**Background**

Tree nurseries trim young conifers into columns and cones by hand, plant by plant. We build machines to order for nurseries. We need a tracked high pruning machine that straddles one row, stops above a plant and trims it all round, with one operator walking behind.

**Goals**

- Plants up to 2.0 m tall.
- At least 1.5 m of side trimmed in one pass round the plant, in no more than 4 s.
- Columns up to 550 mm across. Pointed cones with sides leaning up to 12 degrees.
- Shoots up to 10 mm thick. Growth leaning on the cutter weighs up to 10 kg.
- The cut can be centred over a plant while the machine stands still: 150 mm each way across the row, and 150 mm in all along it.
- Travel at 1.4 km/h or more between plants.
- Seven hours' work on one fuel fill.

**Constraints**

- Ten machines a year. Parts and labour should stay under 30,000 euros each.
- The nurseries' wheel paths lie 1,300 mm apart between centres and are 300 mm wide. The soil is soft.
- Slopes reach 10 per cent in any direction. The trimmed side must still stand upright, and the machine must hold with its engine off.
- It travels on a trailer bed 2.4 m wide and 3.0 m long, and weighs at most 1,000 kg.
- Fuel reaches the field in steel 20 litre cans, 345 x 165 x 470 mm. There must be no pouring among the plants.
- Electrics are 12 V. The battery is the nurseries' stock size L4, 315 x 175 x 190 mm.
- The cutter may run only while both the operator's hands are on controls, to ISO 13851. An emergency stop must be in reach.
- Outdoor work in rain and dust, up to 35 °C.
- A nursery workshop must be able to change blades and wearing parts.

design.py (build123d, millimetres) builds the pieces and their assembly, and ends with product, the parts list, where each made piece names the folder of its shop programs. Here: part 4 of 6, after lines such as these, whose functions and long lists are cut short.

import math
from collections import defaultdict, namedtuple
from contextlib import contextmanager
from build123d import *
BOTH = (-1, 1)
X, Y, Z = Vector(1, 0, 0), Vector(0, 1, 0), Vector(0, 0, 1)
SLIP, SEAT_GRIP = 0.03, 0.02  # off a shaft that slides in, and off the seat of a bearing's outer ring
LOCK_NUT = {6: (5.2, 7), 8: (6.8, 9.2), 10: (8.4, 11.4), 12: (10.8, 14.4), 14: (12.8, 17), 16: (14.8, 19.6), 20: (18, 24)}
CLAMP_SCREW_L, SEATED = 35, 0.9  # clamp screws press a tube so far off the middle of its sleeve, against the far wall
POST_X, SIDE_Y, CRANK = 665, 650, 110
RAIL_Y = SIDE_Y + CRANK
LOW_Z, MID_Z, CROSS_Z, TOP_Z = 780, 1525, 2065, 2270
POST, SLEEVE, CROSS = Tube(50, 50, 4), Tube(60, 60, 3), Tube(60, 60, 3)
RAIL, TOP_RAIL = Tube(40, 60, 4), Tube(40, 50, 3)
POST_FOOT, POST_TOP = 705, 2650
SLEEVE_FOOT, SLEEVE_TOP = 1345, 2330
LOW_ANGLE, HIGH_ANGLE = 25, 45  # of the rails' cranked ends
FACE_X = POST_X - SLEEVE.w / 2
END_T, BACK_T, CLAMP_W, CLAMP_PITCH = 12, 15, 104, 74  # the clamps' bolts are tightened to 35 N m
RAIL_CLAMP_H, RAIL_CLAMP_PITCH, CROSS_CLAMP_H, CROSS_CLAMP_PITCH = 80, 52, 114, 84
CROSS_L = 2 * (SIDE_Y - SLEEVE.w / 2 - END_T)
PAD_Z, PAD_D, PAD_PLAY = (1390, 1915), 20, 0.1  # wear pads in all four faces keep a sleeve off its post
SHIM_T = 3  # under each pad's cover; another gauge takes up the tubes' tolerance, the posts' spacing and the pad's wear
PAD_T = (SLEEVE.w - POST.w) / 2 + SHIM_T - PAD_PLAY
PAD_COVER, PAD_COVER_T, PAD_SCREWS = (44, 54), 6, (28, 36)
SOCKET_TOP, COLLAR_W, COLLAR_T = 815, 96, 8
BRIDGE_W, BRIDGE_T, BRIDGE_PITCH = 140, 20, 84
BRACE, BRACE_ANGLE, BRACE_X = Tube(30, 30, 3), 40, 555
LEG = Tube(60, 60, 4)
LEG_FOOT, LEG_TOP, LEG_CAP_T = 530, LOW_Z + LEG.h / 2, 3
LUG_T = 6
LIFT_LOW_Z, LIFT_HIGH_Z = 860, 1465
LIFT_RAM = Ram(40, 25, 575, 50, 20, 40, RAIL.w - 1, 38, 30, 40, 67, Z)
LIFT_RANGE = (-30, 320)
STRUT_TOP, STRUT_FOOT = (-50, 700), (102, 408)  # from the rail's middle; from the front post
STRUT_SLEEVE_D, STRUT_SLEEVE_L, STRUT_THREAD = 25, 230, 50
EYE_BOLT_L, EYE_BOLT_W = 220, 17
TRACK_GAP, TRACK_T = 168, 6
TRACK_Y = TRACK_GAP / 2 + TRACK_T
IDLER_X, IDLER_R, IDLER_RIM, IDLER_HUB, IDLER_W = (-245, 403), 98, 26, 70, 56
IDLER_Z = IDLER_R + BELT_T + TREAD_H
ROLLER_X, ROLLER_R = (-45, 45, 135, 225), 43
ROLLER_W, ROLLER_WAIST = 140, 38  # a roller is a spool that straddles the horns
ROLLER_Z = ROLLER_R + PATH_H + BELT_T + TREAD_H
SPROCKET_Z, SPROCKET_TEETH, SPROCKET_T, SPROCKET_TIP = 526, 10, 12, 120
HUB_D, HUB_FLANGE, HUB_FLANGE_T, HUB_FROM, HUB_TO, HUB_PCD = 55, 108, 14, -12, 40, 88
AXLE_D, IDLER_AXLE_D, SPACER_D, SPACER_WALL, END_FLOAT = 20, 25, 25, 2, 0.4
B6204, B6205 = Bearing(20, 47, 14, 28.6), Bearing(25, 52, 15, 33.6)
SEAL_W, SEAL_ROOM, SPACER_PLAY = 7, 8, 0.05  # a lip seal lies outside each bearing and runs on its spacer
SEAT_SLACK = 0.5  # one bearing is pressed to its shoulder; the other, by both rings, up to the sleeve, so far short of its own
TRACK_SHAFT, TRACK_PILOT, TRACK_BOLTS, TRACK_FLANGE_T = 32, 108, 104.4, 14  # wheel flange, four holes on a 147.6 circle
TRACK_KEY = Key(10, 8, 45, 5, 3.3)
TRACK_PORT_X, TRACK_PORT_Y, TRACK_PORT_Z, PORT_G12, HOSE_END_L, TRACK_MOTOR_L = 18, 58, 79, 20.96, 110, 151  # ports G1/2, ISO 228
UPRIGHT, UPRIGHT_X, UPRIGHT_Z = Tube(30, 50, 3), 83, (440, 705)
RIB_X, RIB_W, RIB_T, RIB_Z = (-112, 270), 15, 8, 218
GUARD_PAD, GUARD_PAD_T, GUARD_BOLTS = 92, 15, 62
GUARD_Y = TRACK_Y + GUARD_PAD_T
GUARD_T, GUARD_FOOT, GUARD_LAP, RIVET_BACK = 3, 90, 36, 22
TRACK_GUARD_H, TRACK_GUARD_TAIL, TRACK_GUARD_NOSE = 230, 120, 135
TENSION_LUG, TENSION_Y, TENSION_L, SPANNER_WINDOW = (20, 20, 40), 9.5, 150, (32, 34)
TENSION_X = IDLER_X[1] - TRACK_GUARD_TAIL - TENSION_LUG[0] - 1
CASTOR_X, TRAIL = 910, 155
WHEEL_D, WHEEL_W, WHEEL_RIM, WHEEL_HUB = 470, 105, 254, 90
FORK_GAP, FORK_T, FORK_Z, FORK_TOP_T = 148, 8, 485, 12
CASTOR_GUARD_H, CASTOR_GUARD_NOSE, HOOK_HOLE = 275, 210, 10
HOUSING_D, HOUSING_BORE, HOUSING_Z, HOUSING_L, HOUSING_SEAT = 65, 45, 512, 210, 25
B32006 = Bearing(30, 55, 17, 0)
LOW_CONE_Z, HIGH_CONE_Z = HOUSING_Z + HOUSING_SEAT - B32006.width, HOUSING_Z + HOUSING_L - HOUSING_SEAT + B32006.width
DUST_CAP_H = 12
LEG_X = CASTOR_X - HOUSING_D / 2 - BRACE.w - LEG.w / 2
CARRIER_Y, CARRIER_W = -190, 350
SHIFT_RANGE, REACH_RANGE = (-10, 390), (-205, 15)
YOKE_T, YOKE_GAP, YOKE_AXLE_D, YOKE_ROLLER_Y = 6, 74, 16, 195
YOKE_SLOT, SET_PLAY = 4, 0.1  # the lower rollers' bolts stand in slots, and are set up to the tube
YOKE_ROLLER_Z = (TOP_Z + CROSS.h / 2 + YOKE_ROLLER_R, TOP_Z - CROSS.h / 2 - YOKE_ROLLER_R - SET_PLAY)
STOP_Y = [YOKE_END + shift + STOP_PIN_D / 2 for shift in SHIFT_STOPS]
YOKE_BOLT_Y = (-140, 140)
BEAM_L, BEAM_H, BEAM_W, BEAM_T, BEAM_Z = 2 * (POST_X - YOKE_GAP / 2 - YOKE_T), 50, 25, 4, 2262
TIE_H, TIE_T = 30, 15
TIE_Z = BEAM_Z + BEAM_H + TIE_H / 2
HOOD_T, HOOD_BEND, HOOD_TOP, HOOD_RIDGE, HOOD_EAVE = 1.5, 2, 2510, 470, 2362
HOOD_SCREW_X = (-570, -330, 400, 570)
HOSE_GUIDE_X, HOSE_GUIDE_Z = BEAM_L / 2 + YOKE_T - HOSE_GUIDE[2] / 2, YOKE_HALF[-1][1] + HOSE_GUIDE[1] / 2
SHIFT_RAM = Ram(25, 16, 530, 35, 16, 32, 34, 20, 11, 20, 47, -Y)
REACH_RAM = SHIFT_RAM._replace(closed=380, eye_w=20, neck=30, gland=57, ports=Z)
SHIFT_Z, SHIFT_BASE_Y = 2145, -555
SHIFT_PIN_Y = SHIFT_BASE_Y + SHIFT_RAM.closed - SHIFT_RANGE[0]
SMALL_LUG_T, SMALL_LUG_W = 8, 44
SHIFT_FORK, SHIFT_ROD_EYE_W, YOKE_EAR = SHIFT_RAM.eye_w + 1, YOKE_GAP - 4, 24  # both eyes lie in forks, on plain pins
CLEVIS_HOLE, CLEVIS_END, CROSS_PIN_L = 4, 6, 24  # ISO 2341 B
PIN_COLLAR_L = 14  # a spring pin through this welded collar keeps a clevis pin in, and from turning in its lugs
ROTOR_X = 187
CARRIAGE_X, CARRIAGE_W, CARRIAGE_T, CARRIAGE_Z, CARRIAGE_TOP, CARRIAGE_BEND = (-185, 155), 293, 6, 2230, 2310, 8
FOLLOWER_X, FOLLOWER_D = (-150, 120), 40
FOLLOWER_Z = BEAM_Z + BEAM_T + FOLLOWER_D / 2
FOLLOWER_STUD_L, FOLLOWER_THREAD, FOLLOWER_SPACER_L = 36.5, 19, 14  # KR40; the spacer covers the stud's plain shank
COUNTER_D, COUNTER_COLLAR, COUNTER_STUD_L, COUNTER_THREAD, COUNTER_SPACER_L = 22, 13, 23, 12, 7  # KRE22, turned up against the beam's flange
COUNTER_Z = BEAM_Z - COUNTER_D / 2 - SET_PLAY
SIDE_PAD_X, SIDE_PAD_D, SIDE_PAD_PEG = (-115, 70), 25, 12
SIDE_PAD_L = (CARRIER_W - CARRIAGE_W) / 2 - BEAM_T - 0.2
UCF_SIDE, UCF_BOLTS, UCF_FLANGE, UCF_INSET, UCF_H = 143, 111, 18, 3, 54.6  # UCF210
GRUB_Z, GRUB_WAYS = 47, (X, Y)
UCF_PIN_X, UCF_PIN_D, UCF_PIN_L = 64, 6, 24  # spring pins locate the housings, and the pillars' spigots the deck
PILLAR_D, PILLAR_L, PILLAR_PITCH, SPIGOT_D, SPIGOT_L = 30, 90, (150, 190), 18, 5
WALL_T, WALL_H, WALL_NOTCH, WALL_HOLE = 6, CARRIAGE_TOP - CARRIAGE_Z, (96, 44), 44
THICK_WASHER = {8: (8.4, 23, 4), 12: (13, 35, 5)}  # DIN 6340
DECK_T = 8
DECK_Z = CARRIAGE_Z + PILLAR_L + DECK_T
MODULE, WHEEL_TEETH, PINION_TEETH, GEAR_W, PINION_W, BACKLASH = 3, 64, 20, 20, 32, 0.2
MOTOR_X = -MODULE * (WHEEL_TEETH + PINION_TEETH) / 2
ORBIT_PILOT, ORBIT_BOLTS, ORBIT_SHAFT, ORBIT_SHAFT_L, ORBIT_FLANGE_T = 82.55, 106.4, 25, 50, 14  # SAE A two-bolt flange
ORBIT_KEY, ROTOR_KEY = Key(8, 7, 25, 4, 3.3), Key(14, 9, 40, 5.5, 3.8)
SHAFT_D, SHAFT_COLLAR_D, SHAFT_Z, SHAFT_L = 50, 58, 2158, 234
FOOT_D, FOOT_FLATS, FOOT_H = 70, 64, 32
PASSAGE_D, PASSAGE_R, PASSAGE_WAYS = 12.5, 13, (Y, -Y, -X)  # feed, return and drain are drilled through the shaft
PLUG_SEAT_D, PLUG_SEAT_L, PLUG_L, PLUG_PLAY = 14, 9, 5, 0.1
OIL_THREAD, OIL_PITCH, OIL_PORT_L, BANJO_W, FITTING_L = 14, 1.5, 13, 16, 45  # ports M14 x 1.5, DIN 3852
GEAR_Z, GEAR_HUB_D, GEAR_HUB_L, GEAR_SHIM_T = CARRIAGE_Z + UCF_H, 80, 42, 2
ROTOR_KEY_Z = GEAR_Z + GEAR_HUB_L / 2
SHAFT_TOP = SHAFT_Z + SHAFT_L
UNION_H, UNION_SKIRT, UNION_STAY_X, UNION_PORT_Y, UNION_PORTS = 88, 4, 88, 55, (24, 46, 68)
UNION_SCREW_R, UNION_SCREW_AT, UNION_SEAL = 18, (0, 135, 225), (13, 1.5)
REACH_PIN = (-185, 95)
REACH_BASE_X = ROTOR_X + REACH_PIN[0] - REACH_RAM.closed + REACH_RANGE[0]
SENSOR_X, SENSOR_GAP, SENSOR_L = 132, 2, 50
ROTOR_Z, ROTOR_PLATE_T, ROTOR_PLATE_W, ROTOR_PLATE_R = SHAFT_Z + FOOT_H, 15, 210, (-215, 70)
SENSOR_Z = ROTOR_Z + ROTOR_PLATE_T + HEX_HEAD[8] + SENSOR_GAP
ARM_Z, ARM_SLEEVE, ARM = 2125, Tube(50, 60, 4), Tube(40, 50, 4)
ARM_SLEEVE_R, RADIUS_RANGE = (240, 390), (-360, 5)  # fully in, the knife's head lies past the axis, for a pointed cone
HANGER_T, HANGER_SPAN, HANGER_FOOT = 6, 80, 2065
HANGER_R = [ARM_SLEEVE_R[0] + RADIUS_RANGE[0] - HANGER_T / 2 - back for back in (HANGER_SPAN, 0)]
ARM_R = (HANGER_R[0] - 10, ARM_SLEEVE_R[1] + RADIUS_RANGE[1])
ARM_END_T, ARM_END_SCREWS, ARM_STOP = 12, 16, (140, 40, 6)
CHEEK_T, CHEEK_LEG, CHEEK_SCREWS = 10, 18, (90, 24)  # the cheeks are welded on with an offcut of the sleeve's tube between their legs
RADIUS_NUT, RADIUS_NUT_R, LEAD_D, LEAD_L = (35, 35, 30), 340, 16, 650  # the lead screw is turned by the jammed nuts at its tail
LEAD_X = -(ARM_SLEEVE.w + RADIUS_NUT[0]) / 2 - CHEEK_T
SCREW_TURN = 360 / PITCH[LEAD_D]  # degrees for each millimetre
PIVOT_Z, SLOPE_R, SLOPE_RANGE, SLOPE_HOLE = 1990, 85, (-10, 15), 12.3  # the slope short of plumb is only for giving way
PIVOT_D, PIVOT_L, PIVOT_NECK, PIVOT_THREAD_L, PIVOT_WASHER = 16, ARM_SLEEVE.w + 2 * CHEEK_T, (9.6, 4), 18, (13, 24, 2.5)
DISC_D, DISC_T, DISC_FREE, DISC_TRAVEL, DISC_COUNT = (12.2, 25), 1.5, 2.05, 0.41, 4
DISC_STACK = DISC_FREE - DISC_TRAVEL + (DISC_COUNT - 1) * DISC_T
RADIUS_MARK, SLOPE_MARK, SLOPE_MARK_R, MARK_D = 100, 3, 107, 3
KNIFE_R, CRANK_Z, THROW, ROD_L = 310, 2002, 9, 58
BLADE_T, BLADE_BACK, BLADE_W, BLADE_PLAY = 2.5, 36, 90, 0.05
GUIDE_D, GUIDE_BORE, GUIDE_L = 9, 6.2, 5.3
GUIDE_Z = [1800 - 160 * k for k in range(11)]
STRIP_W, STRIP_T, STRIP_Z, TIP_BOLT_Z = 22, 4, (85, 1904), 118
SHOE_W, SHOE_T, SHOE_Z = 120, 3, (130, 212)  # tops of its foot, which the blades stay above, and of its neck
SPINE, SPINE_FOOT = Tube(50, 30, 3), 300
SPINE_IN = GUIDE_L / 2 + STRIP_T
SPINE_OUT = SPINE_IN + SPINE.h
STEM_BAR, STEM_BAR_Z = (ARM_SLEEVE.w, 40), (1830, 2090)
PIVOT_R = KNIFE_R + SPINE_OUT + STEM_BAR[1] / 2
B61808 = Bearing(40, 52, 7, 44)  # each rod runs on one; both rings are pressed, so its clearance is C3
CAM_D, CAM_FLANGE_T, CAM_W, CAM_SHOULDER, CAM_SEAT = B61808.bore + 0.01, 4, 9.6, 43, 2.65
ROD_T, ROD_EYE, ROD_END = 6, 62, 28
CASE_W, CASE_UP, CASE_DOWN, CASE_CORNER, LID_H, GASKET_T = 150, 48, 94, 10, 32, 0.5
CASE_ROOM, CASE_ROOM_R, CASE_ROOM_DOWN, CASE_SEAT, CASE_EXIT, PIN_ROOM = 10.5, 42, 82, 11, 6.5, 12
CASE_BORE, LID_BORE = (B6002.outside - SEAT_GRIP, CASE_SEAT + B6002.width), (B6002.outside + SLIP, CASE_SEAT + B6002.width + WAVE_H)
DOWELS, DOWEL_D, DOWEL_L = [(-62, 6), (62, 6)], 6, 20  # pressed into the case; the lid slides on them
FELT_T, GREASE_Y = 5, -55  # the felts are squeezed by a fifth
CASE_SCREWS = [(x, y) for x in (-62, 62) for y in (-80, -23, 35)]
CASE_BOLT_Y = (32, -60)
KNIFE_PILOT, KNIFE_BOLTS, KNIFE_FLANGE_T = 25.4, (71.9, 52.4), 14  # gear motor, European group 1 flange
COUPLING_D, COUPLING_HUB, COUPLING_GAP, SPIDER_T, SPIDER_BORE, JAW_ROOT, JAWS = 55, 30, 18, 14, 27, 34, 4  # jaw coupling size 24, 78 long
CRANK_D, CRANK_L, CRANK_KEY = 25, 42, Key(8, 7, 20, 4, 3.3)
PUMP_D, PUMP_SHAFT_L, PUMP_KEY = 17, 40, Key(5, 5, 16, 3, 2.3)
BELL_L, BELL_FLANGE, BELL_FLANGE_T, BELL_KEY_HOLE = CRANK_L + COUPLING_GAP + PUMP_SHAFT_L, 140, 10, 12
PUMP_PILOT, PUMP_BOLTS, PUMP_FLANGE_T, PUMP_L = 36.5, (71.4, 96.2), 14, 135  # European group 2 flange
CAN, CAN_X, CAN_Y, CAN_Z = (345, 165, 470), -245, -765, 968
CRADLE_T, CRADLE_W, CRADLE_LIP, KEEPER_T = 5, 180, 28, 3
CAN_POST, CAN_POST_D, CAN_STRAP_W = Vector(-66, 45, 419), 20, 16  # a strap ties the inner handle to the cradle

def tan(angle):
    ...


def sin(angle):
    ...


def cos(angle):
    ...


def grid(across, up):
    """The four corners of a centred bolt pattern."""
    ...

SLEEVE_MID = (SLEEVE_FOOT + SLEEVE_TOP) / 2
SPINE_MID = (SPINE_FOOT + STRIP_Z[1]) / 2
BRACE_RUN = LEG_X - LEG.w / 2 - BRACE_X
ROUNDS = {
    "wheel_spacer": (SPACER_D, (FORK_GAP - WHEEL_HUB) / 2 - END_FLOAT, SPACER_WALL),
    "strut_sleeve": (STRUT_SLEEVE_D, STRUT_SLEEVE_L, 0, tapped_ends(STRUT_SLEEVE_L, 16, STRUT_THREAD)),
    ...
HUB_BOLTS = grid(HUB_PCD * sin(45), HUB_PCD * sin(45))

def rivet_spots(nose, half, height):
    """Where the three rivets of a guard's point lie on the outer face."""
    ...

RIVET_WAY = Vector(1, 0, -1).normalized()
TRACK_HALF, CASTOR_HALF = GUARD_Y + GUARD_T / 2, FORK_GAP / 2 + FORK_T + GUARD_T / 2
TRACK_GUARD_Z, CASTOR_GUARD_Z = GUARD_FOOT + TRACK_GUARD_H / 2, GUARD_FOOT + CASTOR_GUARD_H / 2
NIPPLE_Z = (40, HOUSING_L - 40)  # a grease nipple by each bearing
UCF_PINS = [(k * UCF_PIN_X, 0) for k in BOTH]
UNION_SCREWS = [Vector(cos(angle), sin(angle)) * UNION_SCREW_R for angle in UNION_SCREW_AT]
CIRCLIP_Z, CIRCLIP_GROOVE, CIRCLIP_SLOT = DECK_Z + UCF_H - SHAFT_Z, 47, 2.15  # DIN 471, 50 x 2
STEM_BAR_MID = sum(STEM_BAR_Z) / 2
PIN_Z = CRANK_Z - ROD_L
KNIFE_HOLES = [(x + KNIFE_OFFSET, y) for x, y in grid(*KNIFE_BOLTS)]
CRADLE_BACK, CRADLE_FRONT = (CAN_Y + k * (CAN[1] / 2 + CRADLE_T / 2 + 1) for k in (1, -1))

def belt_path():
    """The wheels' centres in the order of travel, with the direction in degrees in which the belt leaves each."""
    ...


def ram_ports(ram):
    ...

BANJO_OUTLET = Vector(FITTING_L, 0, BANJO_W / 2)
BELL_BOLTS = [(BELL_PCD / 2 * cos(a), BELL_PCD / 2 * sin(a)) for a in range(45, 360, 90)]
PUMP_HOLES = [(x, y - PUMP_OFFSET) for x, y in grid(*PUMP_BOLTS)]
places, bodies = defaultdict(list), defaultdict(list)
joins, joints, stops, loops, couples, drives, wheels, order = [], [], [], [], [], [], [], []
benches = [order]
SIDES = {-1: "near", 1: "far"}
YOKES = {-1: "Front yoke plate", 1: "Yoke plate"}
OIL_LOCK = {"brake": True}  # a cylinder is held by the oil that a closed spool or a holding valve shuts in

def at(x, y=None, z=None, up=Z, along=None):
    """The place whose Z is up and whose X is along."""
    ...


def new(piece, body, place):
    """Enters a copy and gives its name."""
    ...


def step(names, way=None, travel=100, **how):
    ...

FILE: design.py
def put(piece, body, place, way=None, travel=100, **joined):
    """Puts one copy in from the given way; weld=[...], press=[...] and the like name what it is joined to."""
    name = new(piece, body, place)
    step([name], way, travel)
    joins.extend([name, other, kind] for kind, others in joined.items() for other in others)
    return name


def fasten(piece, body, points, way, travel=None):
    """Screws or nuts whose heads face the given way."""
    names = [new(piece, body, at(Vector(point), up=way)) for point in points]
    step(names, way, travel or (int(piece.rpartition("x")[2]) + 2 if "x" in piece.split()[-1] else 28))
    return names


def tie(piece, body, place, *round_what):
    strap = new(piece, body, place)
    step([strap], in_place="tied")
    joins.extend([strap, other, "tie"] for other in round_what)


@contextmanager
def aside(group, way=None, travel=100, **how):
    """What is put inside is built on the bench, and then brought in as one."""
    benches.append([])
    yield
    steps = benches.pop()
    benches[-1].append({"group": group, "steps": steps})
    step(["@" + group], way, travel, **how)


def joint(name, kind, on, moves, point, axis, **more):
    joints.append({"name": name, "type": kind, "on": on, "moves": moves, "at": list(point), "axis": list(axis), **more})


def in_seat(d, key, z):
    """The place of a parallel key on a shaft along Z."""
    return at(d / 2 - key.in_shaft, 0, z, up=X, along=Z)


def clamp_screw(body, tip, way, wall):
    """A screw with its jam nut, which presses a tube against the far wall of its sleeve; wall is measured from its tip to the nut."""
    with aside(f"clamp screw {len(places['Clamp nut']) + 1}", way, 40):
        screw = put("Bolt M10x35", body, at(tip + way * CLAMP_SCREW_L, up=way))
        put("Clamp nut", body, at(tip + way * wall, up=way), -way)
    return screw


def cranked_rail(piece, body, side, z, angle, face_x, middle=None):
    """Welds a rail and its two cranked ends; gives the rail, and the ends from front to rear."""
    rail = put(middle or piece, body, at(0, side * RAIL_Y, z, up=side * Z))
    x, y = face_x - CRANK / tan(angle) / 2, side * (SIDE_Y + CRANK / 2)
    return rail, [put(piece + " end", body, at(end * x, y, z, up=end * side * Z, along=(end * cos(angle), -side * sin(angle), 0)), end * X, weld=[rail])
                  for end in BOTH]


def cylinder(piece, ram, fixed, moving, base, tip, up, path):
    """A cylinder between two pins; gives its barrel and its rod."""
    line = Vector(tip) - Vector(base)
    place = at(Vector(base), up=up, along=line)
    pair = [new(piece + " barrel", fixed, place), new(piece + " rod", moving, place * Pos(line.length - ram.closed, 0, 0))]
    step(pair, path=path)
    return pair


def leg_frame(side):
    body, y = f"{SIDES[side]} legs", side * SIDE_Y
    rail, ends = cranked_rail("Lower rail", body, side, LOW_Z, LOW_ANGLE, FACE_X)
    for k in BOTH:
        put("Lower lift lug", body, at(0, side * RAIL_Y + k * (RAIL.w + LUG_T) / 2, 0, up=-Y), k * Y, weld=[rail])
    sockets = [put("Post socket", body, at(end * POST_X, y, (POST_FOOT + SOCKET_TOP) / 2, up=X, along=Z), end * X, weld=[crank]) for end,
               crank in zip(BOTH, ends)]
    put("Track bridge", body, at(-POST_X, y, POST_FOOT - BRIDGE_T / 2, up=-Y), -Z, weld=sockets[:1])
    tail = put("Tail tube", body, at((POST_X + LEG_X) / 2, y, LOW_Z), X, weld=sockets[1:])
    leg = put("Castor leg", body, at(LEG_X, y, (LEG_FOOT + LEG_TOP) / 2, up=X, along=Z), X, weld=[tail])
    put("Leg cap", body, at(LEG_X, y, LEG_TOP + LEG_CAP_T / 2), Z, weld=[leg])
    brace_z = LOW_Z - RAIL.h / 2 - BRACE_RUN / 2 * tan(BRACE_ANGLE)
    put("Leg brace", body, at(BRACE_X + BRACE_RUN / 2, y + side * (LEG.w - BRACE.w) / 2, brace_z, up=-Y, along=(cos(BRACE_ANGLE), 0, -sin(BRACE_ANGLE))),
        -Z, weld=[leg, ends[1]])
    web = put("Castor web", body, at(LEG_X + (LEG.w + BRACE.w) / 2, y, HOUSING_Z + HOUSING_L / 2, up=X, along=Z), X, weld=[leg])
    housing = put("Castor housing", body, at(CASTOR_X, y, HOUSING_Z, along=side * Y), X, weld=[web])
    posts = []
    for end, socket in zip(BOTH, sockets):
        collar = put("Post collar", body, at(end * POST_X, y, SOCKET_TOP + COLLAR_T / 2), Z, weld=[socket])
        posts.append(put("Post", body, at(end * POST_X, y, (POST_FOOT + POST_TOP) / 2, up=X, along=Z), Z, 150, weld=[collar]))
    return rail, housing, posts


def running_wheel(side, piece, number, x, z, width, bearing):
    """A roller or idler with its bearings, seals, axle and spacers."""
    body, wheel, kind = f"{SIDES[side]} legs", f"{SIDES[side]} {piece.lower()} {number}", piece.split()[-1].capitalize()
    centre, to_shoulder = Vector(x - POST_X, side * SIDE_Y, z), Pos(0, -SEAT_SLACK / 2)

    def sunk(k, depth):
        return at(centre + Y * k * (width / 2 - depth), up=k * Y)

    with aside(wheel, -side * Y, 200):
        rim = put(piece, wheel, to_shoulder * at(centre, up=Y))
        put(f"{kind} sleeve", body, at(centre, up=Y), Y, 200)
        for k in BOTH:
            seat = sunk(k, SEAL_ROOM + bearing.width)
            outer, inner = new(f"{kind} bearing outer ring", wheel, seat), new(f"{kind} bearing inner ring", body, seat)
            step([outer, inner], k * Y, 30)
            joins.append([outer, rim, "press"])
            put(f"{kind} seal", wheel, to_shoulder * sunk(k, SEAL_W), k * Y, 30, press=[rim])
        axle = put(f"{kind} axle", body, at(centre, up=Y), Y, 200)
        for k in BOTH:
            put(f"{kind} spacer", body, sunk(k, SEAL_ROOM), k * Y, glue=[axle] if kind == "Idler" else [])
    joint(wheel, "hinge", body, wheel, centre, Y)
    return rim


def track_side(side, k):
    """One side plate of a track unit, with what is welded to it; k is the way it faces."""
    body, y = f"{SIDES[side]} legs", side * SIDE_Y
    with aside(f"{SIDES[side]} track {'outer' if k == side else 'inner'} side", k * Y):
        plate = put("Track plate", body, at(-POST_X, y + k * (TRACK_Y - TRACK_T / 2), 0, up=-Y))
        for end in BOTH:
            put("Track upright", body, at(end * UPRIGHT_X - POST_X, y + k * (TRACK_Y + UPRIGHT.h / 2), sum(UPRIGHT_Z) / 2, up=Y, along=Z), k * Y,
                weld=[plate])
        put("Track rib", body, at(sum(RIB_X) / 2 - POST_X, y + k * (TRACK_Y + RIB_W / 2), RIB_Z, up=X), k * Y, weld=[plate])
        put("Tension lug", body, at(TENSION_X + TENSION_LUG[0] / 2 - POST_X, y + k * (TRACK_Y + TENSION_LUG[1] / 2), IDLER_Z, up=k * Z), k * Y,
            weld=[plate])
        for end, x in zip(BOTH, IDLER_X):
            put("Guard block", body, at(x - POST_X, y + k * (TRACK_Y + GUARD_PAD_T / 2), IDLER_Z, up=k * Y, along=end * X), k * Y, weld=[plate])
    fasten("Bolt M10x25", body, [(end * BRIDGE_PITCH / 2 - POST_X, y + k * TRACK_Y, POST_FOOT - BRIDGE_T / 2) for end in BOTH], k * Y)


def rivets(body, place, spots):
    way = (place * Pos(RIVET_WAY)).position - place.position
    fasten("Rivet", body, [(place * Pos(spot)).position for spot in spots], way)


def track_unit(side):
    name, y, out = SIDES[side], side * SIDE_Y, side * Y
    body, drive = f"{name} legs", f"{name} sprocket"
    centre, heading = Vector(-POST_X, y, SPROCKET_Z), belt_path()[0][1]
    tooth = Vector(sin(heading), 0, -cos(heading))
    track_side(side, side)
    motor = [new("Track motor", body, at(centre + out * TRACK_Y, up=out, along=-side * X)),
             new("Track motor shaft", drive, at(centre + out * TRACK_Y, up=out, along=tooth))]
    step([*motor, new("Motor plug", body, at(centre + out * (TRACK_Y + TRACK_MOTOR_L), up=out))], out, 150)
    corners = [centre + Vector(x, 0, z) for x, z in grid(TRACK_BOLTS, TRACK_BOLTS)]
    fasten("Cap screw M12x40", body, [p + out * (TRACK_Y + TRACK_FLANGE_T) for p in corners], out)
    fasten("Lock nut M12", body, [p + out * TRACK_GAP / 2 for p in corners], -out)
    fasten("Track hose end", body, [centre + out * (TRACK_Y + TRACK_PORT_Z) + (k * TRACK_PORT_X, 0, TRACK_PORT_Y) for k in BOTH], Z)
    hub = at(centre, up=out, along=tooth)
    put("Track key", drive, hub * in_seat(TRACK_SHAFT, TRACK_KEY, (HUB_FROM + HUB_TO) / 2), tooth, 30)
    with aside(drive, -out):
        put("Sprocket hub", drive, hub)
        sprocket = put("Sprocket", drive, hub, -out)
        fasten("Bolt M10x25", drive, [(hub * Pos(*p, -SPROCKET_T / 2)).position for p in HUB_BOLTS], -out)
    put("Hub washer", drive, at(centre + out * HUB_FROM, up=-out), -out)
    put("Lock washer", drive, at(centre + out * (HUB_FROM - 4), up=-out), -out)
    fasten("Bolt M12x25", drive, [centre + out * (HUB_FROM - 6)], -out)
    joint(f"{name} track", "hinge", body, drive, centre, Y)
    drives.append({"joint": f"{name} track", "by": motor, "rated": 330, "peak": 390, "speed": 225, "brake": True})
    idlers = [running_wheel(side, "Idler", n, x, IDLER_Z, IDLER_W, B6205) for n, x in enumerate(IDLER_X, 1)]
    for n, x in enumerate(ROLLER_X, 1):
        running_wheel(side, "Track roller", n, x, ROLLER_Z, ROLLER_W, B6204)
    fasten("Bolt M12x25", body, [(x - POST_X, y + side * TRACK_Y, ROLLER_Z) for x in ROLLER_X], out)
    foot, top = Vector(STRUT_FOOT[0] - POST_X, y, STRUT_FOOT[1]), Vector(STRUT_TOP[0], y, STRUT_TOP[1])
    put("Track tie", body, at(foot, up=Y), -out, 200)
    belt = new("Rubber track", body, at(-POST_X, y, 0, up=-Y))
    step([belt], in_place="wound")  # endless: with the rear idler fully in, its horns are levered over that idler last
    couples.extend({"follows": f"{name} idler {n}", "drive": f"{name} track", "between": [idler, sprocket], "belt": belt} for n,
                   idler in enumerate(idlers, 1))
    track_side(side, -side)
    fasten("Bolt M12x25", body, [(x - POST_X, y - side * TRACK_Y, ROLLER_Z) for x in ROLLER_X], -out)
    fasten("Bolt M16x35", body, [foot - out * TRACK_Y], -out)
    for k in BOTH:
        screw_line = Vector(-POST_X, y + k * (TRACK_Y + TENSION_Y), IDLER_Z)
        put("Tension nut", body, at(screw_line + X * TENSION_X, up=-X), k * Y, 30)
        fasten("Tension screw", body, [screw_line + X * (IDLER_X[1] - IDLER_AXLE_D / 2 - TENSION_L)], -X, TENSION_L)

    # The strut's length is set by half turns of an eye bolt, and the rear idler's place by the tension screws; both are listed as fixed
    line, beside = (top - foot).normalized(), out * (TRACK_Y + EYE_BOLT_W / 2)
    with aside(f"{name} strut", path=[list(-Z * 60), list(out * 100)]):
        middle = (foot + top) / 2 + beside
        put("Strut sleeve", body, at(middle, up=line))
        for k, pin in zip(BOTH, (foot, top)):
            put("Jam nut", body, at(middle + line * k * STRUT_SLEEVE_L / 2, up=k * line), k * line)
            put("Eye bolt", body, at(pin + beside, up=Y, along=-k * line), k * line)
    fasten("Bolt M16x50", body, [foot + out * (TRACK_Y + EYE_BOLT_W)], out)
    put("Strut spacer", body, at(top + out * (CRANK + EYE_BOLT_W / 2), up=Y), -Z)
    fasten("Bolt M16x75", body, [top + out * (CRANK + RAIL.w / 2 + LUG_T)], out)
    fasten("Lock nut M16", body, [top + out * (CRANK - RAIL.w / 2 - LUG_T)], -out)

    for end, x in zip(BOTH, IDLER_X):
        place = at(x - POST_X, y, TRACK_GUARD_Z, up=-end * Y, along=end * X)
        with aside(f"{name} {'rear' if end > 0 else 'front'} track guard", end * X, 300):
            put("Lapped track guard", body, place)
            put("Plain track guard", body, place, end * Y)
            rivets(body, place, rivet_spots(TRACK_GUARD_NOSE, TRACK_HALF, TRACK_GUARD_H))
        for k in BOTH:
            fasten("Bolt M10x16", body, [(x - POST_X + dx, y + k * (GUARD_Y + GUARD_T), IDLER_Z + dz) for dx, dz in grid(GUARD_BOLTS, GUARD_BOLTS)], k * Y)


def castor(side, housing):
    name, y = SIDES[side], side * SIDE_Y
    legs, fork, wheel = f"{name} legs", f"{name} fork", f"{name} wheel"
    centre = Vector(CASTOR_X + TRAIL, y, WHEEL_D / 2)
    for k, z in zip(BOTH, (LOW_CONE_Z, HIGH_CONE_Z)):
        seat = at(CASTOR_X, y, z - k * B32006.width, up=k * Z)
        cup, cone = new("Swivel bearing cup", legs, seat), new("Swivel bearing cone", fork, seat)
        step([cup, cone], k * Z, 60)
        joins.append([cup, housing, "press"])
    fasten("Grease nipple", legs, [(CASTOR_X, y + side * HOUSING_D / 2, HOUSING_Z + z) for z in NIPPLE_Z], side * Y)
    put("Swivel seal", legs, at(CASTOR_X, y, HOUSING_Z), -Z, press=[housing])
    with aside(fork, -Z, 280):
        crown = put("Fork crown", fork, at(CASTOR_X, y, FORK_Z + FORK_TOP_T / 2))
        put("Castor stem", fork, at(CASTOR_X, y, FORK_Z), Z, weld=[crown])
        for k in BOTH:
            put("Fork cheek", fork, at(CASTOR_X, y + k * (FORK_GAP + FORK_T) / 2, 0, up=-Y), -Z, weld=[crown])
    put("Dust cap", fork, at(CASTOR_X, y, HIGH_CONE_Z), Z)
    fasten("Lock nut M20", fork, [(CASTOR_X, y, HIGH_CONE_Z + DUST_CAP_H)], Z, 40)
    with aside(wheel, -Z, 350):
        unit = [new("Wheel rim", wheel, at(centre, up=Y)), new("Tyre", wheel, at(centre, up=Y)), new("Wheel bearings", fork, at(centre, up=Y))]
        step(unit)
        put("Wheel axle", fork, at(centre, up=Y), Y, 150)
        for k in BOTH:
            put("Wheel spacer", fork, at(centre + Y * k * (FORK_GAP + WHEEL_HUB) / 4, up=Y), k * Y)
    with aside(f"{name} castor guard", -Z, 400):
        halves = [at(centre.X, y, CASTOR_GUARD_Z, up=-k * Y, along=k * X) for k in BOTH]
        put("Castor guard", fork, halves[0])
        put("Castor guard", fork, halves[1], Z, 300)
        for place in halves:
            rivets(fork, place, rivet_spots(CASTOR_GUARD_NOSE, CASTOR_HALF, CASTOR_GUARD_H))
    for k in BOTH:
        fasten("Bolt M12x30", fork, [centre + Y * k * (CASTOR_HALF + GUARD_T / 2)], k * Y)
    joint(f"{name} swivel", "hinge", legs, fork, (CASTOR_X, y, HOUSING_Z + HOUSING_L / 2), Z)
    joint(wheel, "hinge", fork, wheel, centre, Y)
    wheels.append([wheel, unit[1]])


def side_frame(side):
    """Two sleeves with the top and middle rails, lowered over the posts, and the lift cylinder."""
    name, y = SIDES[side], side * SIDE_Y
    with aside(f"{name} side frame", Z, POST_TOP - SLEEVE_FOOT + 20):
        _, ends = cranked_rail("Top rail", "portal", side, TOP_Z, HIGH_ANGLE, FACE_X)
        for end, crank in zip(BOTH, ends):
            put("Sleeve", "portal", at(end * POST_X, y, SLEEVE_MID, up=X, along=Z), end * X, weld=[crank])
        with aside(f"{name} middle rail", side * Y, 200):
            rail, ends = cranked_rail("Middle rail", "portal", side, MID_Z, HIGH_ANGLE, FACE_X - END_T, "Engine rail" if side < 0 else None)
            for k, crank in zip(BOTH, ends):
                put("Rail flange", "portal", at(k * (FACE_X - END_T / 2), y, MID_Z, up=X), k * X, weld=[crank])
                put("Upper lift lug", "portal", at(0, side * RAIL_Y + k * (RAIL.w + LUG_T) / 2, 0, up=-Y), k * Y, weld=[rail])
        for end in BOTH:
            x = end * (POST_X + SLEEVE.w / 2 + BACK_T)
            put("Rail clamp", "portal", at(x - end * BACK_T / 2, y, MID_Z, up=X), end * X)
            fasten("Bolt M10x85", "portal", [(x, y + dy, MID_Z + dz) for dy, dz in grid(CLAMP_PITCH, RAIL_CLAMP_PITCH)], end * X)
        for way in (-X, X, -Y, Y):
            spots = [Vector(end * POST_X, y, z) + way * SLEEVE.w / 2 for end in BOTH for z in PAD_Z]
            for piece, out in (("Wear pad", SHIM_T - PAD_T / 2), ("Pad shim", SHIM_T / 2), ("Pad cover", SHIM_T + PAD_COVER_T / 2)):
                fasten(piece, "portal", [p + way * out for p in spots], way)
            corners = [way * (SHIM_T + PAD_COVER_T) + way.cross(Z) * across + Z * up for across, up in grid(*PAD_SCREWS)]
            fasten("Button screw M4x12", "portal", [p + corner for p in spots for corner in corners], way)
    high, low = (Vector(0, side * RAIL_Y, z) for z in (LIFT_HIGH_Z, LIFT_LOW_Z))
    ram = cylinder("Lift", LIFT_RAM, "portal", f"{name} legs", high, low, X, [[100, 0, 0], [0, side * 200, 0]])
    for body, pin in (("portal", high), (f"{name} legs", low)):
        fasten("Bolt M20x80", body, [pin + Y * side * (RAIL.w / 2 + LUG_T)], side * Y)
        fasten("Lock nut M20", body, [pin - Y * side * (RAIL.w / 2 + LUG_T)], -side * Y, 40)
    put("Holding valve", "portal", at(high + Vector(LIFT_RAM.tube / 2 + 10, 0, -ram_ports(LIFT_RAM)[0]), up=X, along=-Z), X, 30)
    # Each side stands on the floor by itself; the list chains the far legs to the near ones through the portal
    ends = ("near legs", "portal") if side < 0 else ("portal", "far legs")
    joint(f"{name} lift", "slide", *ends, (0, y, MID_Z), -side * Z, range=LIFT_RANGE)
    drives.append({"joint": f"{name} lift", "by": ram[::side], "rated": 10000, "peak": 17000, "speed": 40, **OIL_LOCK})


def cross_tube(end, z):
    x, piece = end * POST_X, "Stop cross tube" if end < 0 and z == TOP_Z else "Cross tube"
    with aside(f"{'rear' if end > 0 else 'front'} {'upper' if z == TOP_Z else 'lower'} cross tube", end * X, 150):
        tube = put(piece, "portal", at(x, 0, z, along=Y))
        for side in BOTH:
            put("Cross flange", "portal", at(x, side * (CROSS_L + END_T) / 2, z, up=Y), side * Y, weld=[tube])
        if end < 0 and z == CROSS_Z:
            lugs = [put("Shift base lug", "portal", at(x + k * (SHIFT_FORK + SMALL_LUG_T) / 2, SHIFT_BASE_Y, SHIFT_Z, up=X), Z, weld=[tube]) for k in BOTH]
            put("Pin collar", "portal", at(x + (SHIFT_FORK + PIN_COLLAR_L) / 2 + SMALL_LUG_T, SHIFT_BASE_Y, SHIFT_Z, up=X), X, weld=lugs[1:])
    for side in BOTH:
        y = side * (SIDE_Y + SLEEVE.w / 2 + BACK_T)
        put("Cross clamp", "portal", at(x, y - side * BACK_T / 2, z, up=Y), side * Y, 5 if z == TOP_Z else 100)
        fasten("Bolt M10x85", "portal", [(x + dx, y, z + dz) for dx, dz in grid(CLAMP_PITCH, CROSS_CLAMP_PITCH)], side * Y)


AXIS = Vector(ROTOR_X, CARRIER_Y, 0)


def flange_unit(plate, z, under):
    """A flanged bearing unit, pinned to a plate of the given thickness."""
    step([new("Rotor bearing housing", "carriage", at(AXIS + Z * z)), new("Rotor bearing insert", "rotor", at(AXIS + Z * z))], Z)
    for p in UCF_PINS:
        put("Housing pin", "carriage", at(AXIS + (*p, z + UCF_FLANGE - UCF_PIN_L)), Z, 50, press=[plate])
    fasten("Bolt M14x45", "carriage", [AXIS + (*p, z - under) for p in grid(UCF_BOLTS, UCF_BOLTS)], -Z)
    fasten("Lock nut M14", "carriage", [AXIS + (*p, z + UCF_FLANGE) for p in grid(UCF_BOLTS, UCF_BOLTS)], Z)


def deck_box(tray):
    """Welds the pillars and their walls into the carriage."""
    pillars = {(i, j): put("Deck pillar", "carriage", at(AXIS + (i * PILLAR_PITCH[0] / 2, j * PILLAR_PITCH[1] / 2, CARRIAGE_Z + PILLAR_L / 2)), Z,
                           weld=[tray]) for i in BOTH for j in BOTH}
    x, y = ((pitch + PILLAR_D + WALL_T) / 2 for pitch in PILLAR_PITCH)
    for k in BOTH:
        put("Cross wall", "carriage", at(AXIS + (k * x, 0, CARRIAGE_Z), up=X), Z, weld=[tray, pillars[k, -1], pillars[k, 1]])
        put("Side wall", "carriage", at(AXIS + (0, k * y, CARRIAGE_Z), up=-Y), Z, weld=[tray, pillars[-1, k], pillars[1, k]])


def on_arm(r, x=0, z=0):
    return AXIS + (x, -r, ARM_Z + z)


def oil_swivel(seat):
    step([new(piece, "rotor", at(seat, up=X)) for piece in ("Oil swivel body", "Oil swivel spindle")], X, 30)


def rotor():
    """Gives the shaft, whose key seat faces -X."""
    shaft = put("Rotor shaft", "rotor", at(AXIS + Z * SHAFT_Z, along=-X))
    for way in PASSAGE_WAYS:
        put("Passage plug", "rotor", at(AXIS + Z * (SHAFT_Z + PLUG_SEAT_L) - way * PASSAGE_R, up=-Z), -Z, 30, weld=[shaft])
    plate = put("Rotor plate", "rotor", at(AXIS + Z * (ROTOR_Z + ROTOR_PLATE_T / 2)), Z, SHAFT_L, weld=[shaft])
    hangers = [put("Arm hanger", "rotor", at(AXIS - Y * r, up=-Y), -Z, weld=[plate]) for r in HANGER_R]
    arm = put("Radius arm", "rotor", at(on_arm(sum(ARM_R) / 2, -SEATED, SEATED), along=-Y), -Y, 200, weld=hangers)
    put("Arm end", "rotor", at(on_arm(ARM_R[1] - ARM_END_T / 2 - 2, -SEATED, SEATED), up=-Y), -Y, weld=[arm])
    fasten("Bolt M8x20", "rotor", [AXIS + (SENSOR_X, 0, ROTOR_Z + ROTOR_PLATE_T)], Z)
    foot = AXIS + Z * (SHAFT_Z + FOOT_H / 2)
    oil_swivel(foot + X * FOOT_FLATS / 2)
    for line, way in (("feed", -Y), ("return", Y)):
        seat = at(foot + way * FOOT_FLATS / 2, up=way)
        with aside(f"{line} banjo", way, 28):
            put("Banjo", "rotor", seat)
            oil_swivel((seat * Pos(BANJO_OUTLET)).position)
        fasten("Banjo bolt", "rotor", [foot + way * (FOOT_FLATS / 2 + BANJO_W)], way)
    return shaft


def grub_screws(z):
    for way in GRUB_WAYS:
        step([new("Set screw M8x8", "rotor", at(AXIS + Z * (z + GRUB_Z) + way * ((SHAFT_D - SLIP) / 2 + 8), up=way))], path=[list(way * 20), [0, 0, 250]])

def orbit_drive():
    with aside("carriage", X, 700):
        tray = put("Carriage", "carriage", at(AXIS + Z * CARRIAGE_Z, along=-Y))
        deck_box(tray)
        for n, (x, k) in enumerate([(x, k) for x in FOLLOWER_X for k in BOTH], 1):
            seat, roller = AXIS + (x, k * CARRIAGE_W / 2, FOLLOWER_Z), f"carriage roller {n}"
            step([new("Cam follower stud", "carriage", at(seat, up=k * Y)), new("Cam follower ring", roller, at(seat + Y * k * 1.2, up=k * Y))], k * Y)
            put("Follower spacer", "carriage", at(seat - Y * k * (CARRIAGE_T + FOLLOWER_SPACER_L / 2), up=Y), -k * Y, 40)
            fasten("Follower nut", "carriage", [seat - Y * k * (CARRIAGE_T + FOLLOWER_SPACER_L)], -k * Y, 40)
            joint(roller, "hinge", "carriage", roller, seat + Y * k * 11, Y)
            seat, roller = seat + Z * (COUNTER_Z - FOLLOWER_Z), f"counter roller {n}"
            step([new("Counter roller stud", "carriage", at(seat, up=k * Y)), new("Counter roller ring", roller, at(seat + Y * k * 0.6, up=k * Y))], k * Y)
            put("Counter spacer", "carriage", at(seat - Y * k * (CARRIAGE_T + COUNTER_SPACER_L / 2), up=Y), -k * Y, 40)
            fasten("Counter nut", "carriage", [seat - Y * k * (CARRIAGE_T + COUNTER_SPACER_L)], -k * Y, 40)
            joint(roller, "hinge", "carriage", roller, seat + Y * k * 6.6, Y)
        for k in BOTH:
            for x in SIDE_PAD_X:
                put("Side pad", "carriage", at(AXIS + (x, k * (CARRIAGE_W / 2 + SIDE_PAD_L), FOLLOWER_Z), up=-k * Y), k * Y, 20, press=[tray])
    flange_unit(tray, CARRIAGE_Z, CARRIAGE_T)
    put("Park switch", "carriage", at(AXIS + (SENSOR_X, 0, SENSOR_Z)), Z)
    fasten("Switch nut", "carriage", [AXIS + (SENSOR_X, 0, CARRIAGE_Z)], Z, 50)
    fasten("Switch nut", "carriage", [AXIS + (SENSOR_X, 0, CARRIAGE_Z - CARRIAGE_T)], -Z)
    with aside("rotor", -Z, 220):
        shaft = rotor()
    grub_screws(CARRIAGE_Z)
    put("Rotor key", "rotor", at(AXIS, along=-X) * in_seat(SHAFT_D, ROTOR_KEY, ROTOR_KEY_Z), -X, 30)
    gear = put("Orbit gear", "rotor", at(AXIS + Z * GEAR_Z, along=-X), Z, 150)
    for n in range(2):
        put("Gear shim", "rotor", at(AXIS + Z * (GEAR_Z + GEAR_HUB_L + n * GEAR_SHIM_T)), Z, 150)
    seat = at(AXIS + (MOTOR_X, 0, DECK_Z))
    turned = seat * Rot(0, 0, 180 / PINION_TEETH)
    with aside("motor deck", Z, 150):
        deck = put("Motor deck", "carriage", at(AXIS + Z * (DECK_Z - DECK_T / 2)))
        flange_unit(deck, DECK_Z, DECK_T)
        put("Union stay", "carriage", at(AXIS + (UNION_STAY_X, 0, DECK_Z)), Z)
        fasten("Thick washer M8", "carriage", [AXIS + (UNION_STAY_X, 0, DECK_Z - DECK_T)], -Z)
        fasten("Bolt M8x20", "carriage", [AXIS + (UNION_STAY_X, 0, DECK_Z - DECK_T - THICK_WASHER[8][2])], -Z)
        motor = [new("Orbit motor", "carriage", seat), new("Orbit motor shaft", "pinion", turned)]
        step(motor, Z)
        ears = [seat.position + Y * k * ORBIT_BOLTS / 2 for k in BOTH]
        fasten("Cap screw M12x40", "carriage", [p + Z * ORBIT_FLANGE_T for p in ears], Z)
        fasten("Lock nut M12", "carriage", [p - Z * DECK_T for p in ears], -Z)
        put("Orbit key", "pinion", turned * in_seat(ORBIT_SHAFT, ORBIT_KEY, PINION_W / 2 - ORBIT_SHAFT_L), X.rotate(Axis.Z, 180 / PINION_TEETH), 20)
        pinion = put("Orbit pinion", "pinion", turned * Pos(0, 0, -ORBIT_SHAFT_L), -Z)
        put("Pinion washer", "pinion", at(seat.position - Z * ORBIT_SHAFT_L, up=-Z), -Z)
        fasten("Bolt M8x20", "pinion", [seat.position - Z * (ORBIT_SHAFT_L + 3)], -Z)
    fasten("Thick washer M12", "carriage", [AXIS + (*p, DECK_Z) for p in grid(*PILLAR_PITCH)], Z)
    fasten("Bolt M12x30", "carriage", [AXIS + (*p, DECK_Z + THICK_WASHER[12][2]) for p in grid(*PILLAR_PITCH)], Z)
    put("Rotor circlip", "rotor", at(AXIS + Z * (SHAFT_Z + CIRCLIP_Z)), Z, 30, snap=[shaft])
    grub_screws(DECK_Z)
    top = AXIS + Z * SHAFT_TOP
    fasten("Union seal", "rotor", [top - way * PASSAGE_R + Z * 0.4 * UNION_SEAL[1] for way in PASSAGE_WAYS], Z)
    step([new("Union rotor", "rotor", at(top, along=-X)), new("Union body", "carriage", at(top))], Z)
    fasten("Cap screw M6x100", "rotor", [top - p + Z * UNION_H for p in UNION_SCREWS], Z)
    # The operator swings a little over one turn and comes back on the next tree; the union lets it run on unharmed
    joint("orbit", "hinge", "carriage", "rotor", AXIS + Z * GEAR_Z, Z, range=(-190, 190))
    joint("orbit motor", "hinge", "carriage", "pinion", seat.position, Z)
    couples.append({"follows": "orbit motor", "drive": "orbit", "ratio": -WHEEL_TEETH / PINION_TEETH, "between": [pinion, gear]})
    drives.append({"joint": "orbit", "by": motor, "rated": 150, "peak": 200, "speed": 114})


def yoke_rollers(end, z, **how):
    """The two upper or the two lower rollers of one yoke."""
    for k in BOTH:
        centre = Vector(end * POST_X, CARRIER_Y + k * YOKE_ROLLER_Y, z)
        roller = f"yoke roller {len(places['Yoke roller']) + 1}"
        with aside(roller, **how):
            put("Yoke axle", "carrier", at(centre, up=X))
            put("Yoke roller", roller, at(centre, up=X), X)
        fasten("Bolt M8x20", "carrier", [(end * BEAM_L / 2, centre.Y, z)], -end * X, 100)
        joint(roller, "hinge", "carrier", roller, centre, X)


def clevis_pin(body, centre, grip, collar):
    """A pin that goes in from the front, and the spring pin that keeps it."""
    head, length = centre - X * grip / 2, grip + PIN_COLLAR_L
    pin, = fasten(f"Clevis pin {SHIFT_RAM.pin}x{length}", body, [head], -X)
    put("Cross pin", body, at(head + (length - CLEVIS_END, 0, -CROSS_PIN_L / 2)), -Z, 30, press=[pin, collar])


def carrier():
    shift_pins = [Vector(-POST_X, y, SHIFT_Z) for y in (SHIFT_BASE_Y, SHIFT_PIN_Y)]
    shift_ram = cylinder("Shift", SHIFT_RAM, "shift barrel", "shift rod", *shift_pins, Z, [[0, 0, 50], [-200, 0, 0]])
    clevis_pin("portal", shift_pins[0], SHIFT_FORK + 2 * SMALL_LUG_T, "Pin collar-1")
    with aside("carrier", Z, 500):
        x = (BEAM_L - TIE_T) / 2
        ties = [new("Carrier tie", "carrier", at(-x, CARRIER_Y, TIE_Z, up=Y, along=Z)), new("Rear tie", "carrier", at(x, CARRIER_Y, 0, up=X))]
        step(ties)
        for k in BOTH:
            put("Carrier beam", "carrier", at(0, CARRIER_Y + k * CARRIER_W / 2, BEAM_Z + BEAM_H / 2, up=-k * Y), -Z, weld=ties)
        put("Reach lug", "carrier", at(REACH_BASE_X, CARRIER_Y + REACH_PIN[1], DECK_Z - SMALL_LUG_T / 2, along=-Y), X, weld=ties[:1])
        orbit_drive()
        base, tip = (Vector(x, CARRIER_Y + REACH_PIN[1], DECK_Z + REACH_RAM.eye_w / 2) for x in (REACH_BASE_X, ROTOR_X + REACH_PIN[0]))
        ram = cylinder("Reach", REACH_RAM, "carrier", "carriage", base, tip, -Y, [[0, 0, 200]])
        for body, pin in (("carrier", base), ("carriage", tip)):
            fasten("Bolt M16x50", body, [pin + Z * REACH_RAM.eye_w / 2], Z)
            fasten("Lock nut M16", body, [pin - Z * (REACH_RAM.eye_w / 2 + SMALL_LUG_T)], -Z)
        joint("long shift", "slide", "carrier", "carriage", AXIS + Z * FOLLOWER_Z, X, range=REACH_RANGE)
        drives.append({"joint": "long shift", "by": ram, "rated": 4000, "peak": 4900, "speed": 50, **OIL_LOCK})
        for end in BOTH:
            with aside(f"{'rear' if end > 0 else 'front'} yoke", end * X):
                yoke = put(YOKES[end], "carrier", at(end * (BEAM_L + YOKE_T) / 2, CARRIER_Y, 0, up=X))
                if end > 0:
                    way_in = at(HOSE_GUIDE_X, CARRIER_Y, HOSE_GUIDE_Z, up=X)
                    guide = put("Hose guide", "carrier", way_in, Z, weld=[yoke])
                    put("Hood grommet", "carrier", way_in, X, snap=[guide])
                else:
                    put("Yoke pin collar", "carrier", at((PIN_COLLAR_L - BEAM_L) / 2, SHIFT_PIN_Y, SHIFT_Z, up=X), X, weld=[yoke])
            fasten("Bolt M10x20", "carrier", [(end * (BEAM_L / 2 + YOKE_T), CARRIER_Y + y, TIE_Z) for y in YOKE_BOLT_Y], end * X)
            yoke_rollers(end, YOKE_ROLLER_Z[0], way=end * X)
    for end in BOTH:
        yoke_rollers(end, YOKE_ROLLER_Z[1], path=[[0, 0, -12], [end * 120, 0, 0]])
        put(YOKES[end], "carrier", at(end * (POST_X + (YOKE_GAP + YOKE_T) / 2), CARRIER_Y, 0, up=X), end * X)
        fasten("Bolt M8x20", "carrier", [(end * (POST_X + YOKE_GAP / 2 + YOKE_T), CARRIER_Y + k * YOKE_ROLLER_Y, z) for k in BOTH for z in YOKE_ROLLER_Z],
               end * X)
    clevis_pin("carrier", shift_pins[1], YOKE_GAP + 2 * YOKE_T, "Yoke pin collar-1")
    joint("side shift", "slide", "portal", "carrier", (0, CARRIER_Y, TOP_Z), Y, range=SHIFT_RANGE)
    drives.append({"joint": "side shift", "by": shift_ram, "rated": 4000, "peak": 4900, "speed": 50, **OIL_LOCK})
    for k, shift in zip(BOTH, SHIFT_RANGE):
        seat = at(-POST_X - CROSS.w / 2, k * STOP_Y[0], TOP_Z, up=-X, along=Z)
        pin = new("Stop pin", "portal", seat)
        step([pin, new("Stop pin ring", "portal", seat)], -X)
        joins.append([pin, "Stop cross tube-1", "snap"])
        stops.append({"joint": "side shift", "at": shift, "between": ["Front yoke plate-1", pin]})
    for body, end, pin in zip(("portal", "carrier"), ("shift barrel", "shift rod"), shift_pins):
        joint(end, "hinge", body, end, pin, X)
    piston, gland = shift_pins[1] - Y * (SHIFT_RAM.closed - ram_ports(SHIFT_RAM)[0]), shift_pins[0] + Y * (ram_ports(SHIFT_RAM)[1] + SHIFT_RAM.gland)
    for pair, guide in ((["shift barrel", "shift rod"], piston), (["shift rod", "shift barrel"], gland)):
        loops.append({"between": pair, "type": "slot", "at": list(guide), "axis": list(X), "along": list(Y)})
    with aside("hood", Z, 300):
        roof = put("Hood roof", "carrier", at(0, CARRIER_Y, 0))
        for k in BOTH:
            put("Hood side", "carrier", at(0, CARRIER_Y + k * (CARRIER_W + HOOD_T) / 2, 0, up=-Y), k * Y, weld=[roof])
    for k in BOTH:
        fasten("Button screw M6x8", "carrier", [(x, CARRIER_Y + k * (CARRIER_W / 2 + HOOD_T), BEAM_Z + BEAM_H / 2) for x in HOOD_SCREW_X], k * Y)


def on_knife(w, z, x=0):
    return AXIS + (x, -KNIFE_R - w, z)


def crank_bearing(k):
    """Gives its outer and its inner ring."""
    seat = at(on_knife(k * CASE_SEAT, CRANK_Z), up=-k * Y)
    rings = new("Crank bearing outer ring", "knife", seat), new("Crank bearing inner ring", "crank", seat)
    step(rings, Y, 30)
    return rings


BLADES = {1: "outer", -1: "inner"}
ROD_W = CAM_SEAT + B61808.width / 2


def connecting_rod(k, eccentric):
    body, cam = f"{BLADES[k]} rod", on_knife(k * ROD_W, CRANK_Z + k * THROW)
    with aside(body, -k * Y, 50):
        link = put("Connecting rod", body, at(cam, up=k * Y, along=-k * X))
        seat = at(cam + Y * k * B61808.width / 2, up=-k * Y)
        outer, inner = new("Rod bearing outer ring", body, seat), new("Rod bearing inner ring", "crank", seat)
        step([outer, inner], k * Y, 20)
    joins.extend([[outer, link, "press"], [inner, eccentric, "press"]])
    joint(body, "hinge", "crank", body, cam, Y)


def blade_pin(k):
    body, z = f"{BLADES[k]} rod", PIN_Z + k * THROW
    put("Blade pin", body, at(on_knife(k * (ROD_W + ROD_T / 2), z), up=k * Y), -k * Y, 30)
    loops.append({"between": [body, f"{BLADES[k]} blade"], "at": list(on_knife(k * BLADE_T / 2, z)), "axis": list(Y)})


def blade(k):
    """It is slid up between the rods; the outer one then drops over its pin."""
    body, off_pin = f"{BLADES[k]} blade", [[0, BLADE_T + BLADE_PLAY, 0]] * (k > 0)
    step([new("Blade", body, at(on_knife(k * BLADE_PLAY, PIN_Z + k * THROW), up=-k * Y, along=k * X))], path=[*off_pin, [0, 0, -70], [0, 100, 0]])
    joint(body, "slide", "knife", body, on_knife(k * BLADE_T / 2, GUIDE_Z[5]), -k * Z, range=(0, 2 * THROW))


def knife():
    case = put("Cutter case", "knife", at(on_knife(0, CRANK_Z), up=-Y))
    for x, y in DOWELS:
        put("Case dowel", "knife", at(on_knife(0, CRANK_Z + y, x), up=Y), Y, 30, press=[case])
    outer, inner = crank_bearing(1)
    wiper_z = CRANK_Z - (CASE_DOWN + CASE_ROOM_DOWN) / 2
    put("Felt wiper", "knife", at(on_knife(CASE_EXIT - FELT_T / 2, wiper_z), up=-Y), Y, glue=[case])
    with aside("crank", Y):
        eccentric = put("Eccentric", "crank", at(on_knife(0, CRANK_Z), up=-Y))
        for k in BLADES:
            connecting_rod(k, eccentric)
        blade_pin(1)
        joins.extend([[outer, case, "press"], [inner, eccentric, "press"], [crank_bearing(-1)[1], eccentric, "press"]])
    with aside("spine", -Y):
        spine = put("Knife spine", "knife", at(on_knife(SPINE_IN + SPINE.h / 2, SPINE_MID), up=-Y, along=Z))
        hanger = put("Knife hanger", "knife", at(on_knife(PIVOT_R - KNIFE_R, STEM_BAR_MID)), -Y, weld=[spine])
    fasten("Bolt M8x55", "knife", [on_knife(SPINE_OUT + STEM_BAR[1], CRANK_Z + y) for y in CASE_BOLT_Y], -Y)
    put("Blade strip", "knife", at(on_knife((GUIDE_L + STRIP_T) / 2, 0), up=-Y), Y)
    for k in BLADES:
        blade(k)
    blade_pin(-1)
    bolts = [*GUIDE_Z, TIP_BOLT_Z]
    fasten("Blade guide", "knife", [on_knife(0, z) for z in bolts], Y)
    put("Blade strip", "knife", at(on_knife(-(GUIDE_L + STRIP_T) / 2, 0), up=-Y), Y)
    fasten("Blade screw M6x55", "knife", [on_knife(-SPINE_IN, z) for z in bolts if z > SPINE_FOOT], Y)
    fasten("Blade screw M6x25", "knife", [on_knife(-SPINE_IN, z) for z in bolts if z < SPINE_FOOT], Y)
    fasten("Spine sleeve", "knife", [on_knife(SPINE_OUT + 1 - ROUNDS["spine_sleeve"][1] / 2, z) for z in bolts if z > SPINE_FOOT], -Y, 45)
    put("Knife shoe", "knife", at(on_knife(SPINE_IN + SHOE_T / 2, 0), up=-Y), -Y)
    fasten("Lock nut M6", "knife", [on_knife(SPINE_OUT + 1 if z > SPINE_FOOT else SPINE_IN + SHOE_T, z) for z in bolts], -Y)
    put("Case gasket", "knife", at(on_knife(0, CRANK_Z), up=-Y), Y)
    with aside("cutter lid", Y):
        lid = put("Cutter lid", "knife", at(on_knife(0, CRANK_Z), up=Y, along=-X))
        put("Wave washer", "knife", at(on_knife(-LID_BORE[1], CRANK_Z), up=-Y), -Y, 40)
        put("Felt wiper", "knife", at(on_knife(FELT_T / 2 - CASE_EXIT, wiper_z), up=-Y), -Y, glue=[lid])
    fasten("Cap screw M6x45", "knife", [on_knife(-LID_H, CRANK_Z + y, x) for x, y in CASE_SCREWS], Y)
    fasten("Grease nipple", "knife", [on_knife(-LID_H, CRANK_Z + GREASE_Y)], Y)
    seat = at(on_knife(-LID_H, CRANK_Z), up=Y)
    motor = [new("Knife motor", "knife", seat), new("Knife motor shaft", "crank", seat)]
    step(motor, Y)
    fasten("Cap screw M6x25", "knife", [on_knife(-LID_H - KNIFE_FLANGE_T, CRANK_Z + y, x) for x, y in KNIFE_HOLES], Y)
    joint("knife", "hinge", "knife", "crank", on_knife(0, CRANK_Z), Y)
    drives.append({"joint": "knife", "by": motor, "rated": 12, "peak": 15, "speed": 6100})
    return hanger


def cutter_head():
    nut_h, tail, nose = LOCK_NUT[LEAD_D][0], HANGER_R[0] - HANGER_T / 2 - SET_PLAY, HANGER_R[1] + HANGER_T / 2 + SET_PLAY
    with aside("lead screw", -Y, 150):
        screw = put("Lead screw", "lead screw", at(on_arm(tail - 2 * nut_h - 6, LEAD_X), up=Y))
        for n in (1, 0):
            put("Jam nut", "lead screw", at(on_arm(nose + n * nut_h, LEAD_X), up=-Y), Y, 200)
    for n in (0, 1):
        put("Jam nut", "lead screw", at(on_arm(tail - n * nut_h, LEAD_X), up=Y), Y, 50)
    with aside("arm slide", -Y, 200):
        sleeve = put("Arm sleeve", "arm", at(on_arm(sum(ARM_SLEEVE_R) / 2), along=-Y))
        cheeks = [put(piece, "arm", at(AXIS + X * k * (ARM_SLEEVE.w + CHEEK_T) / 2, up=-X, along=-Y), k * X, weld=[sleeve])
                  for k, piece in zip(BOTH, ("Slope cheek", "Clamp cheek"))]
        nut = put("Radius nut", "arm", at(on_arm(RADIUS_NUT_R, LEAD_X), up=Y), -X, weld=cheeks[:1])
    end = put("Arm stop", "rotor", at(on_arm(ARM_R[1] + ARM_STOP[2] / 2), up=-Y), -Y, 30)
    fasten("Cap screw M6x20", "rotor", [on_arm(ARM_R[1] + ARM_STOP[2], k * ARM_END_SCREWS / 2 - SEATED, SEATED) for k in BOTH], -Y)
    flank = ARM.w / 2 - SEATED
    clamps = [clamp_screw("arm", on_arm(sum(ARM_SLEEVE_R) / 2 + r, flank, z), X, ARM_SLEEVE.w / 2 + CHEEK_T - flank) for r, z in grid(*CHEEK_SCREWS)]
    joint("radius screw", "hinge", "rotor", "lead screw", on_arm(sum(HANGER_R) / 2, LEAD_X), Y, range=[end * SCREW_TURN for end in RADIUS_RANGE])
    joint("radius", "slide", "rotor", "arm", on_arm(sum(ARM_SLEEVE_R) / 2), -Y, range=RADIUS_RANGE, holds_by=[clamps[0], "Radius arm-1"])
    couples.append({"follows": "radius", "drive": "radius screw", "ratio": 1 / SCREW_TURN, "between": [nut, screw]})
    stops.extend({"joint": "radius", "at": r, "between": [sleeve, stop]} for r, stop in zip(RADIUS_RANGE, ("Arm hanger-2", end)))
    with aside("knife", path=[[0, 0, -60], [0, 150, 0], [300, 0, 0]]):
        hanger = knife()
    pivot, outside = AXIS + (0, -PIVOT_R, PIVOT_Z), X * PIVOT_L / 2
    fasten("Pivot screw", "arm", [pivot + outside], -X, 100)
    fasten("Washer M12", "arm", [pivot + outside], X)
    fasten("Lock nut M12", "arm", [pivot + outside + X * PIVOT_WASHER[2]], X)
    fasten("Thick washer M12", "knife", [pivot - outside + Z * SLOPE_R], -X)
    stack = pivot - outside + (-THICK_WASHER[12][2], 0, SLOPE_R)
    for n in range(DISC_COUNT):
        fasten("Disc spring", "knife", [stack - X * n * DISC_T], -X)
    bolt, = fasten("Bolt M12x40", "knife", [stack - X * DISC_STACK], -X)
    # A steep cone is narrow at its top and wide at its foot: the head is first wound in to the last mark, and the side shift centred and pinned
    joint("slope", "hinge", "arm", "knife", pivot, -X, range=SLOPE_RANGE, holds_by=[cheeks[0], hanger],
          after={"radius screw": -3 * RADIUS_MARK * SCREW_TURN, "side shift": -CARRIER_Y})
    stops.extend({"joint": "slope", "at": angle, "between": [bolt, cheeks[0]]} for angle in SLOPE_RANGE)


CAN_STRAP = [(CAN_POST.X + k * CAN_POST_D / 2, y) for k, y in zip((-1, 1, 1, -1),
                                                                  [CAN_POST.Y - CAN_POST_D / 2] * 2 + [CRADLE_BACK + CRADLE_T / 2 - CAN_Y] * 2)]


def rail_sleeves(along):
    fasten("Rail sleeve", "portal", [(x, -RAIL_Y, MID_Z - RAIL.wall / 2) for x in along], -Z, 80)


def coupling_hub(name, place, d, key, way, travel):
    """A key, the hub that slides over it, and the set screw under both."""
    step([new(f"{name} key", "engine shaft", place * in_seat(d, key, -COUPLING_HUB / 2))], path=[[0, 0, key.h], list(way * travel)])
    put(f"{name} hub", "engine shaft", place, way, travel)
    fasten("Set screw M5x10", "engine shaft", [(place * Pos(-(d - SLIP) / 2 - 10, 0, -COUPLING_HUB / 2)).position], -Z, 60)


def pump_drive(face, crank):
    """The pump's hub is wider than the pilot, so it is fitted inside the bell housing, which then plugs on to the engine."""
    coupling_hub("Engine", crank * Pos(0, 0, CRANK_L), CRANK_D, CRANK_KEY, -X, 60)
    put("Coupling spider", "engine shaft", crank * Pos(0, 0, CRANK_L + COUPLING_GAP / 2), -X, 30)
    with aside("pump", -X, 80):
        put("Bell housing", "portal", face)
        step([new("Pump", "portal", face * Pos(0, 0, BELL_L)), new("Pump shaft", "engine shaft", crank)], -X, 50)
        fasten("Cap screw M8x30", "portal", [(face * Pos(*p, BELL_L + PUMP_FLANGE_T)).position for p in PUMP_HOLES], -X)
        coupling_hub("Pump", crank * Pos(0, 0, CRANK_L + COUPLING_GAP) * Rot(180, 0, 0), PUMP_D, PUMP_KEY, X, BELL_L)
    fasten("Cap screw M8x25", "portal", [(face * Pos(*p, BELL_FLANGE_T)).position for p in BELL_BOLTS], -X, 400)
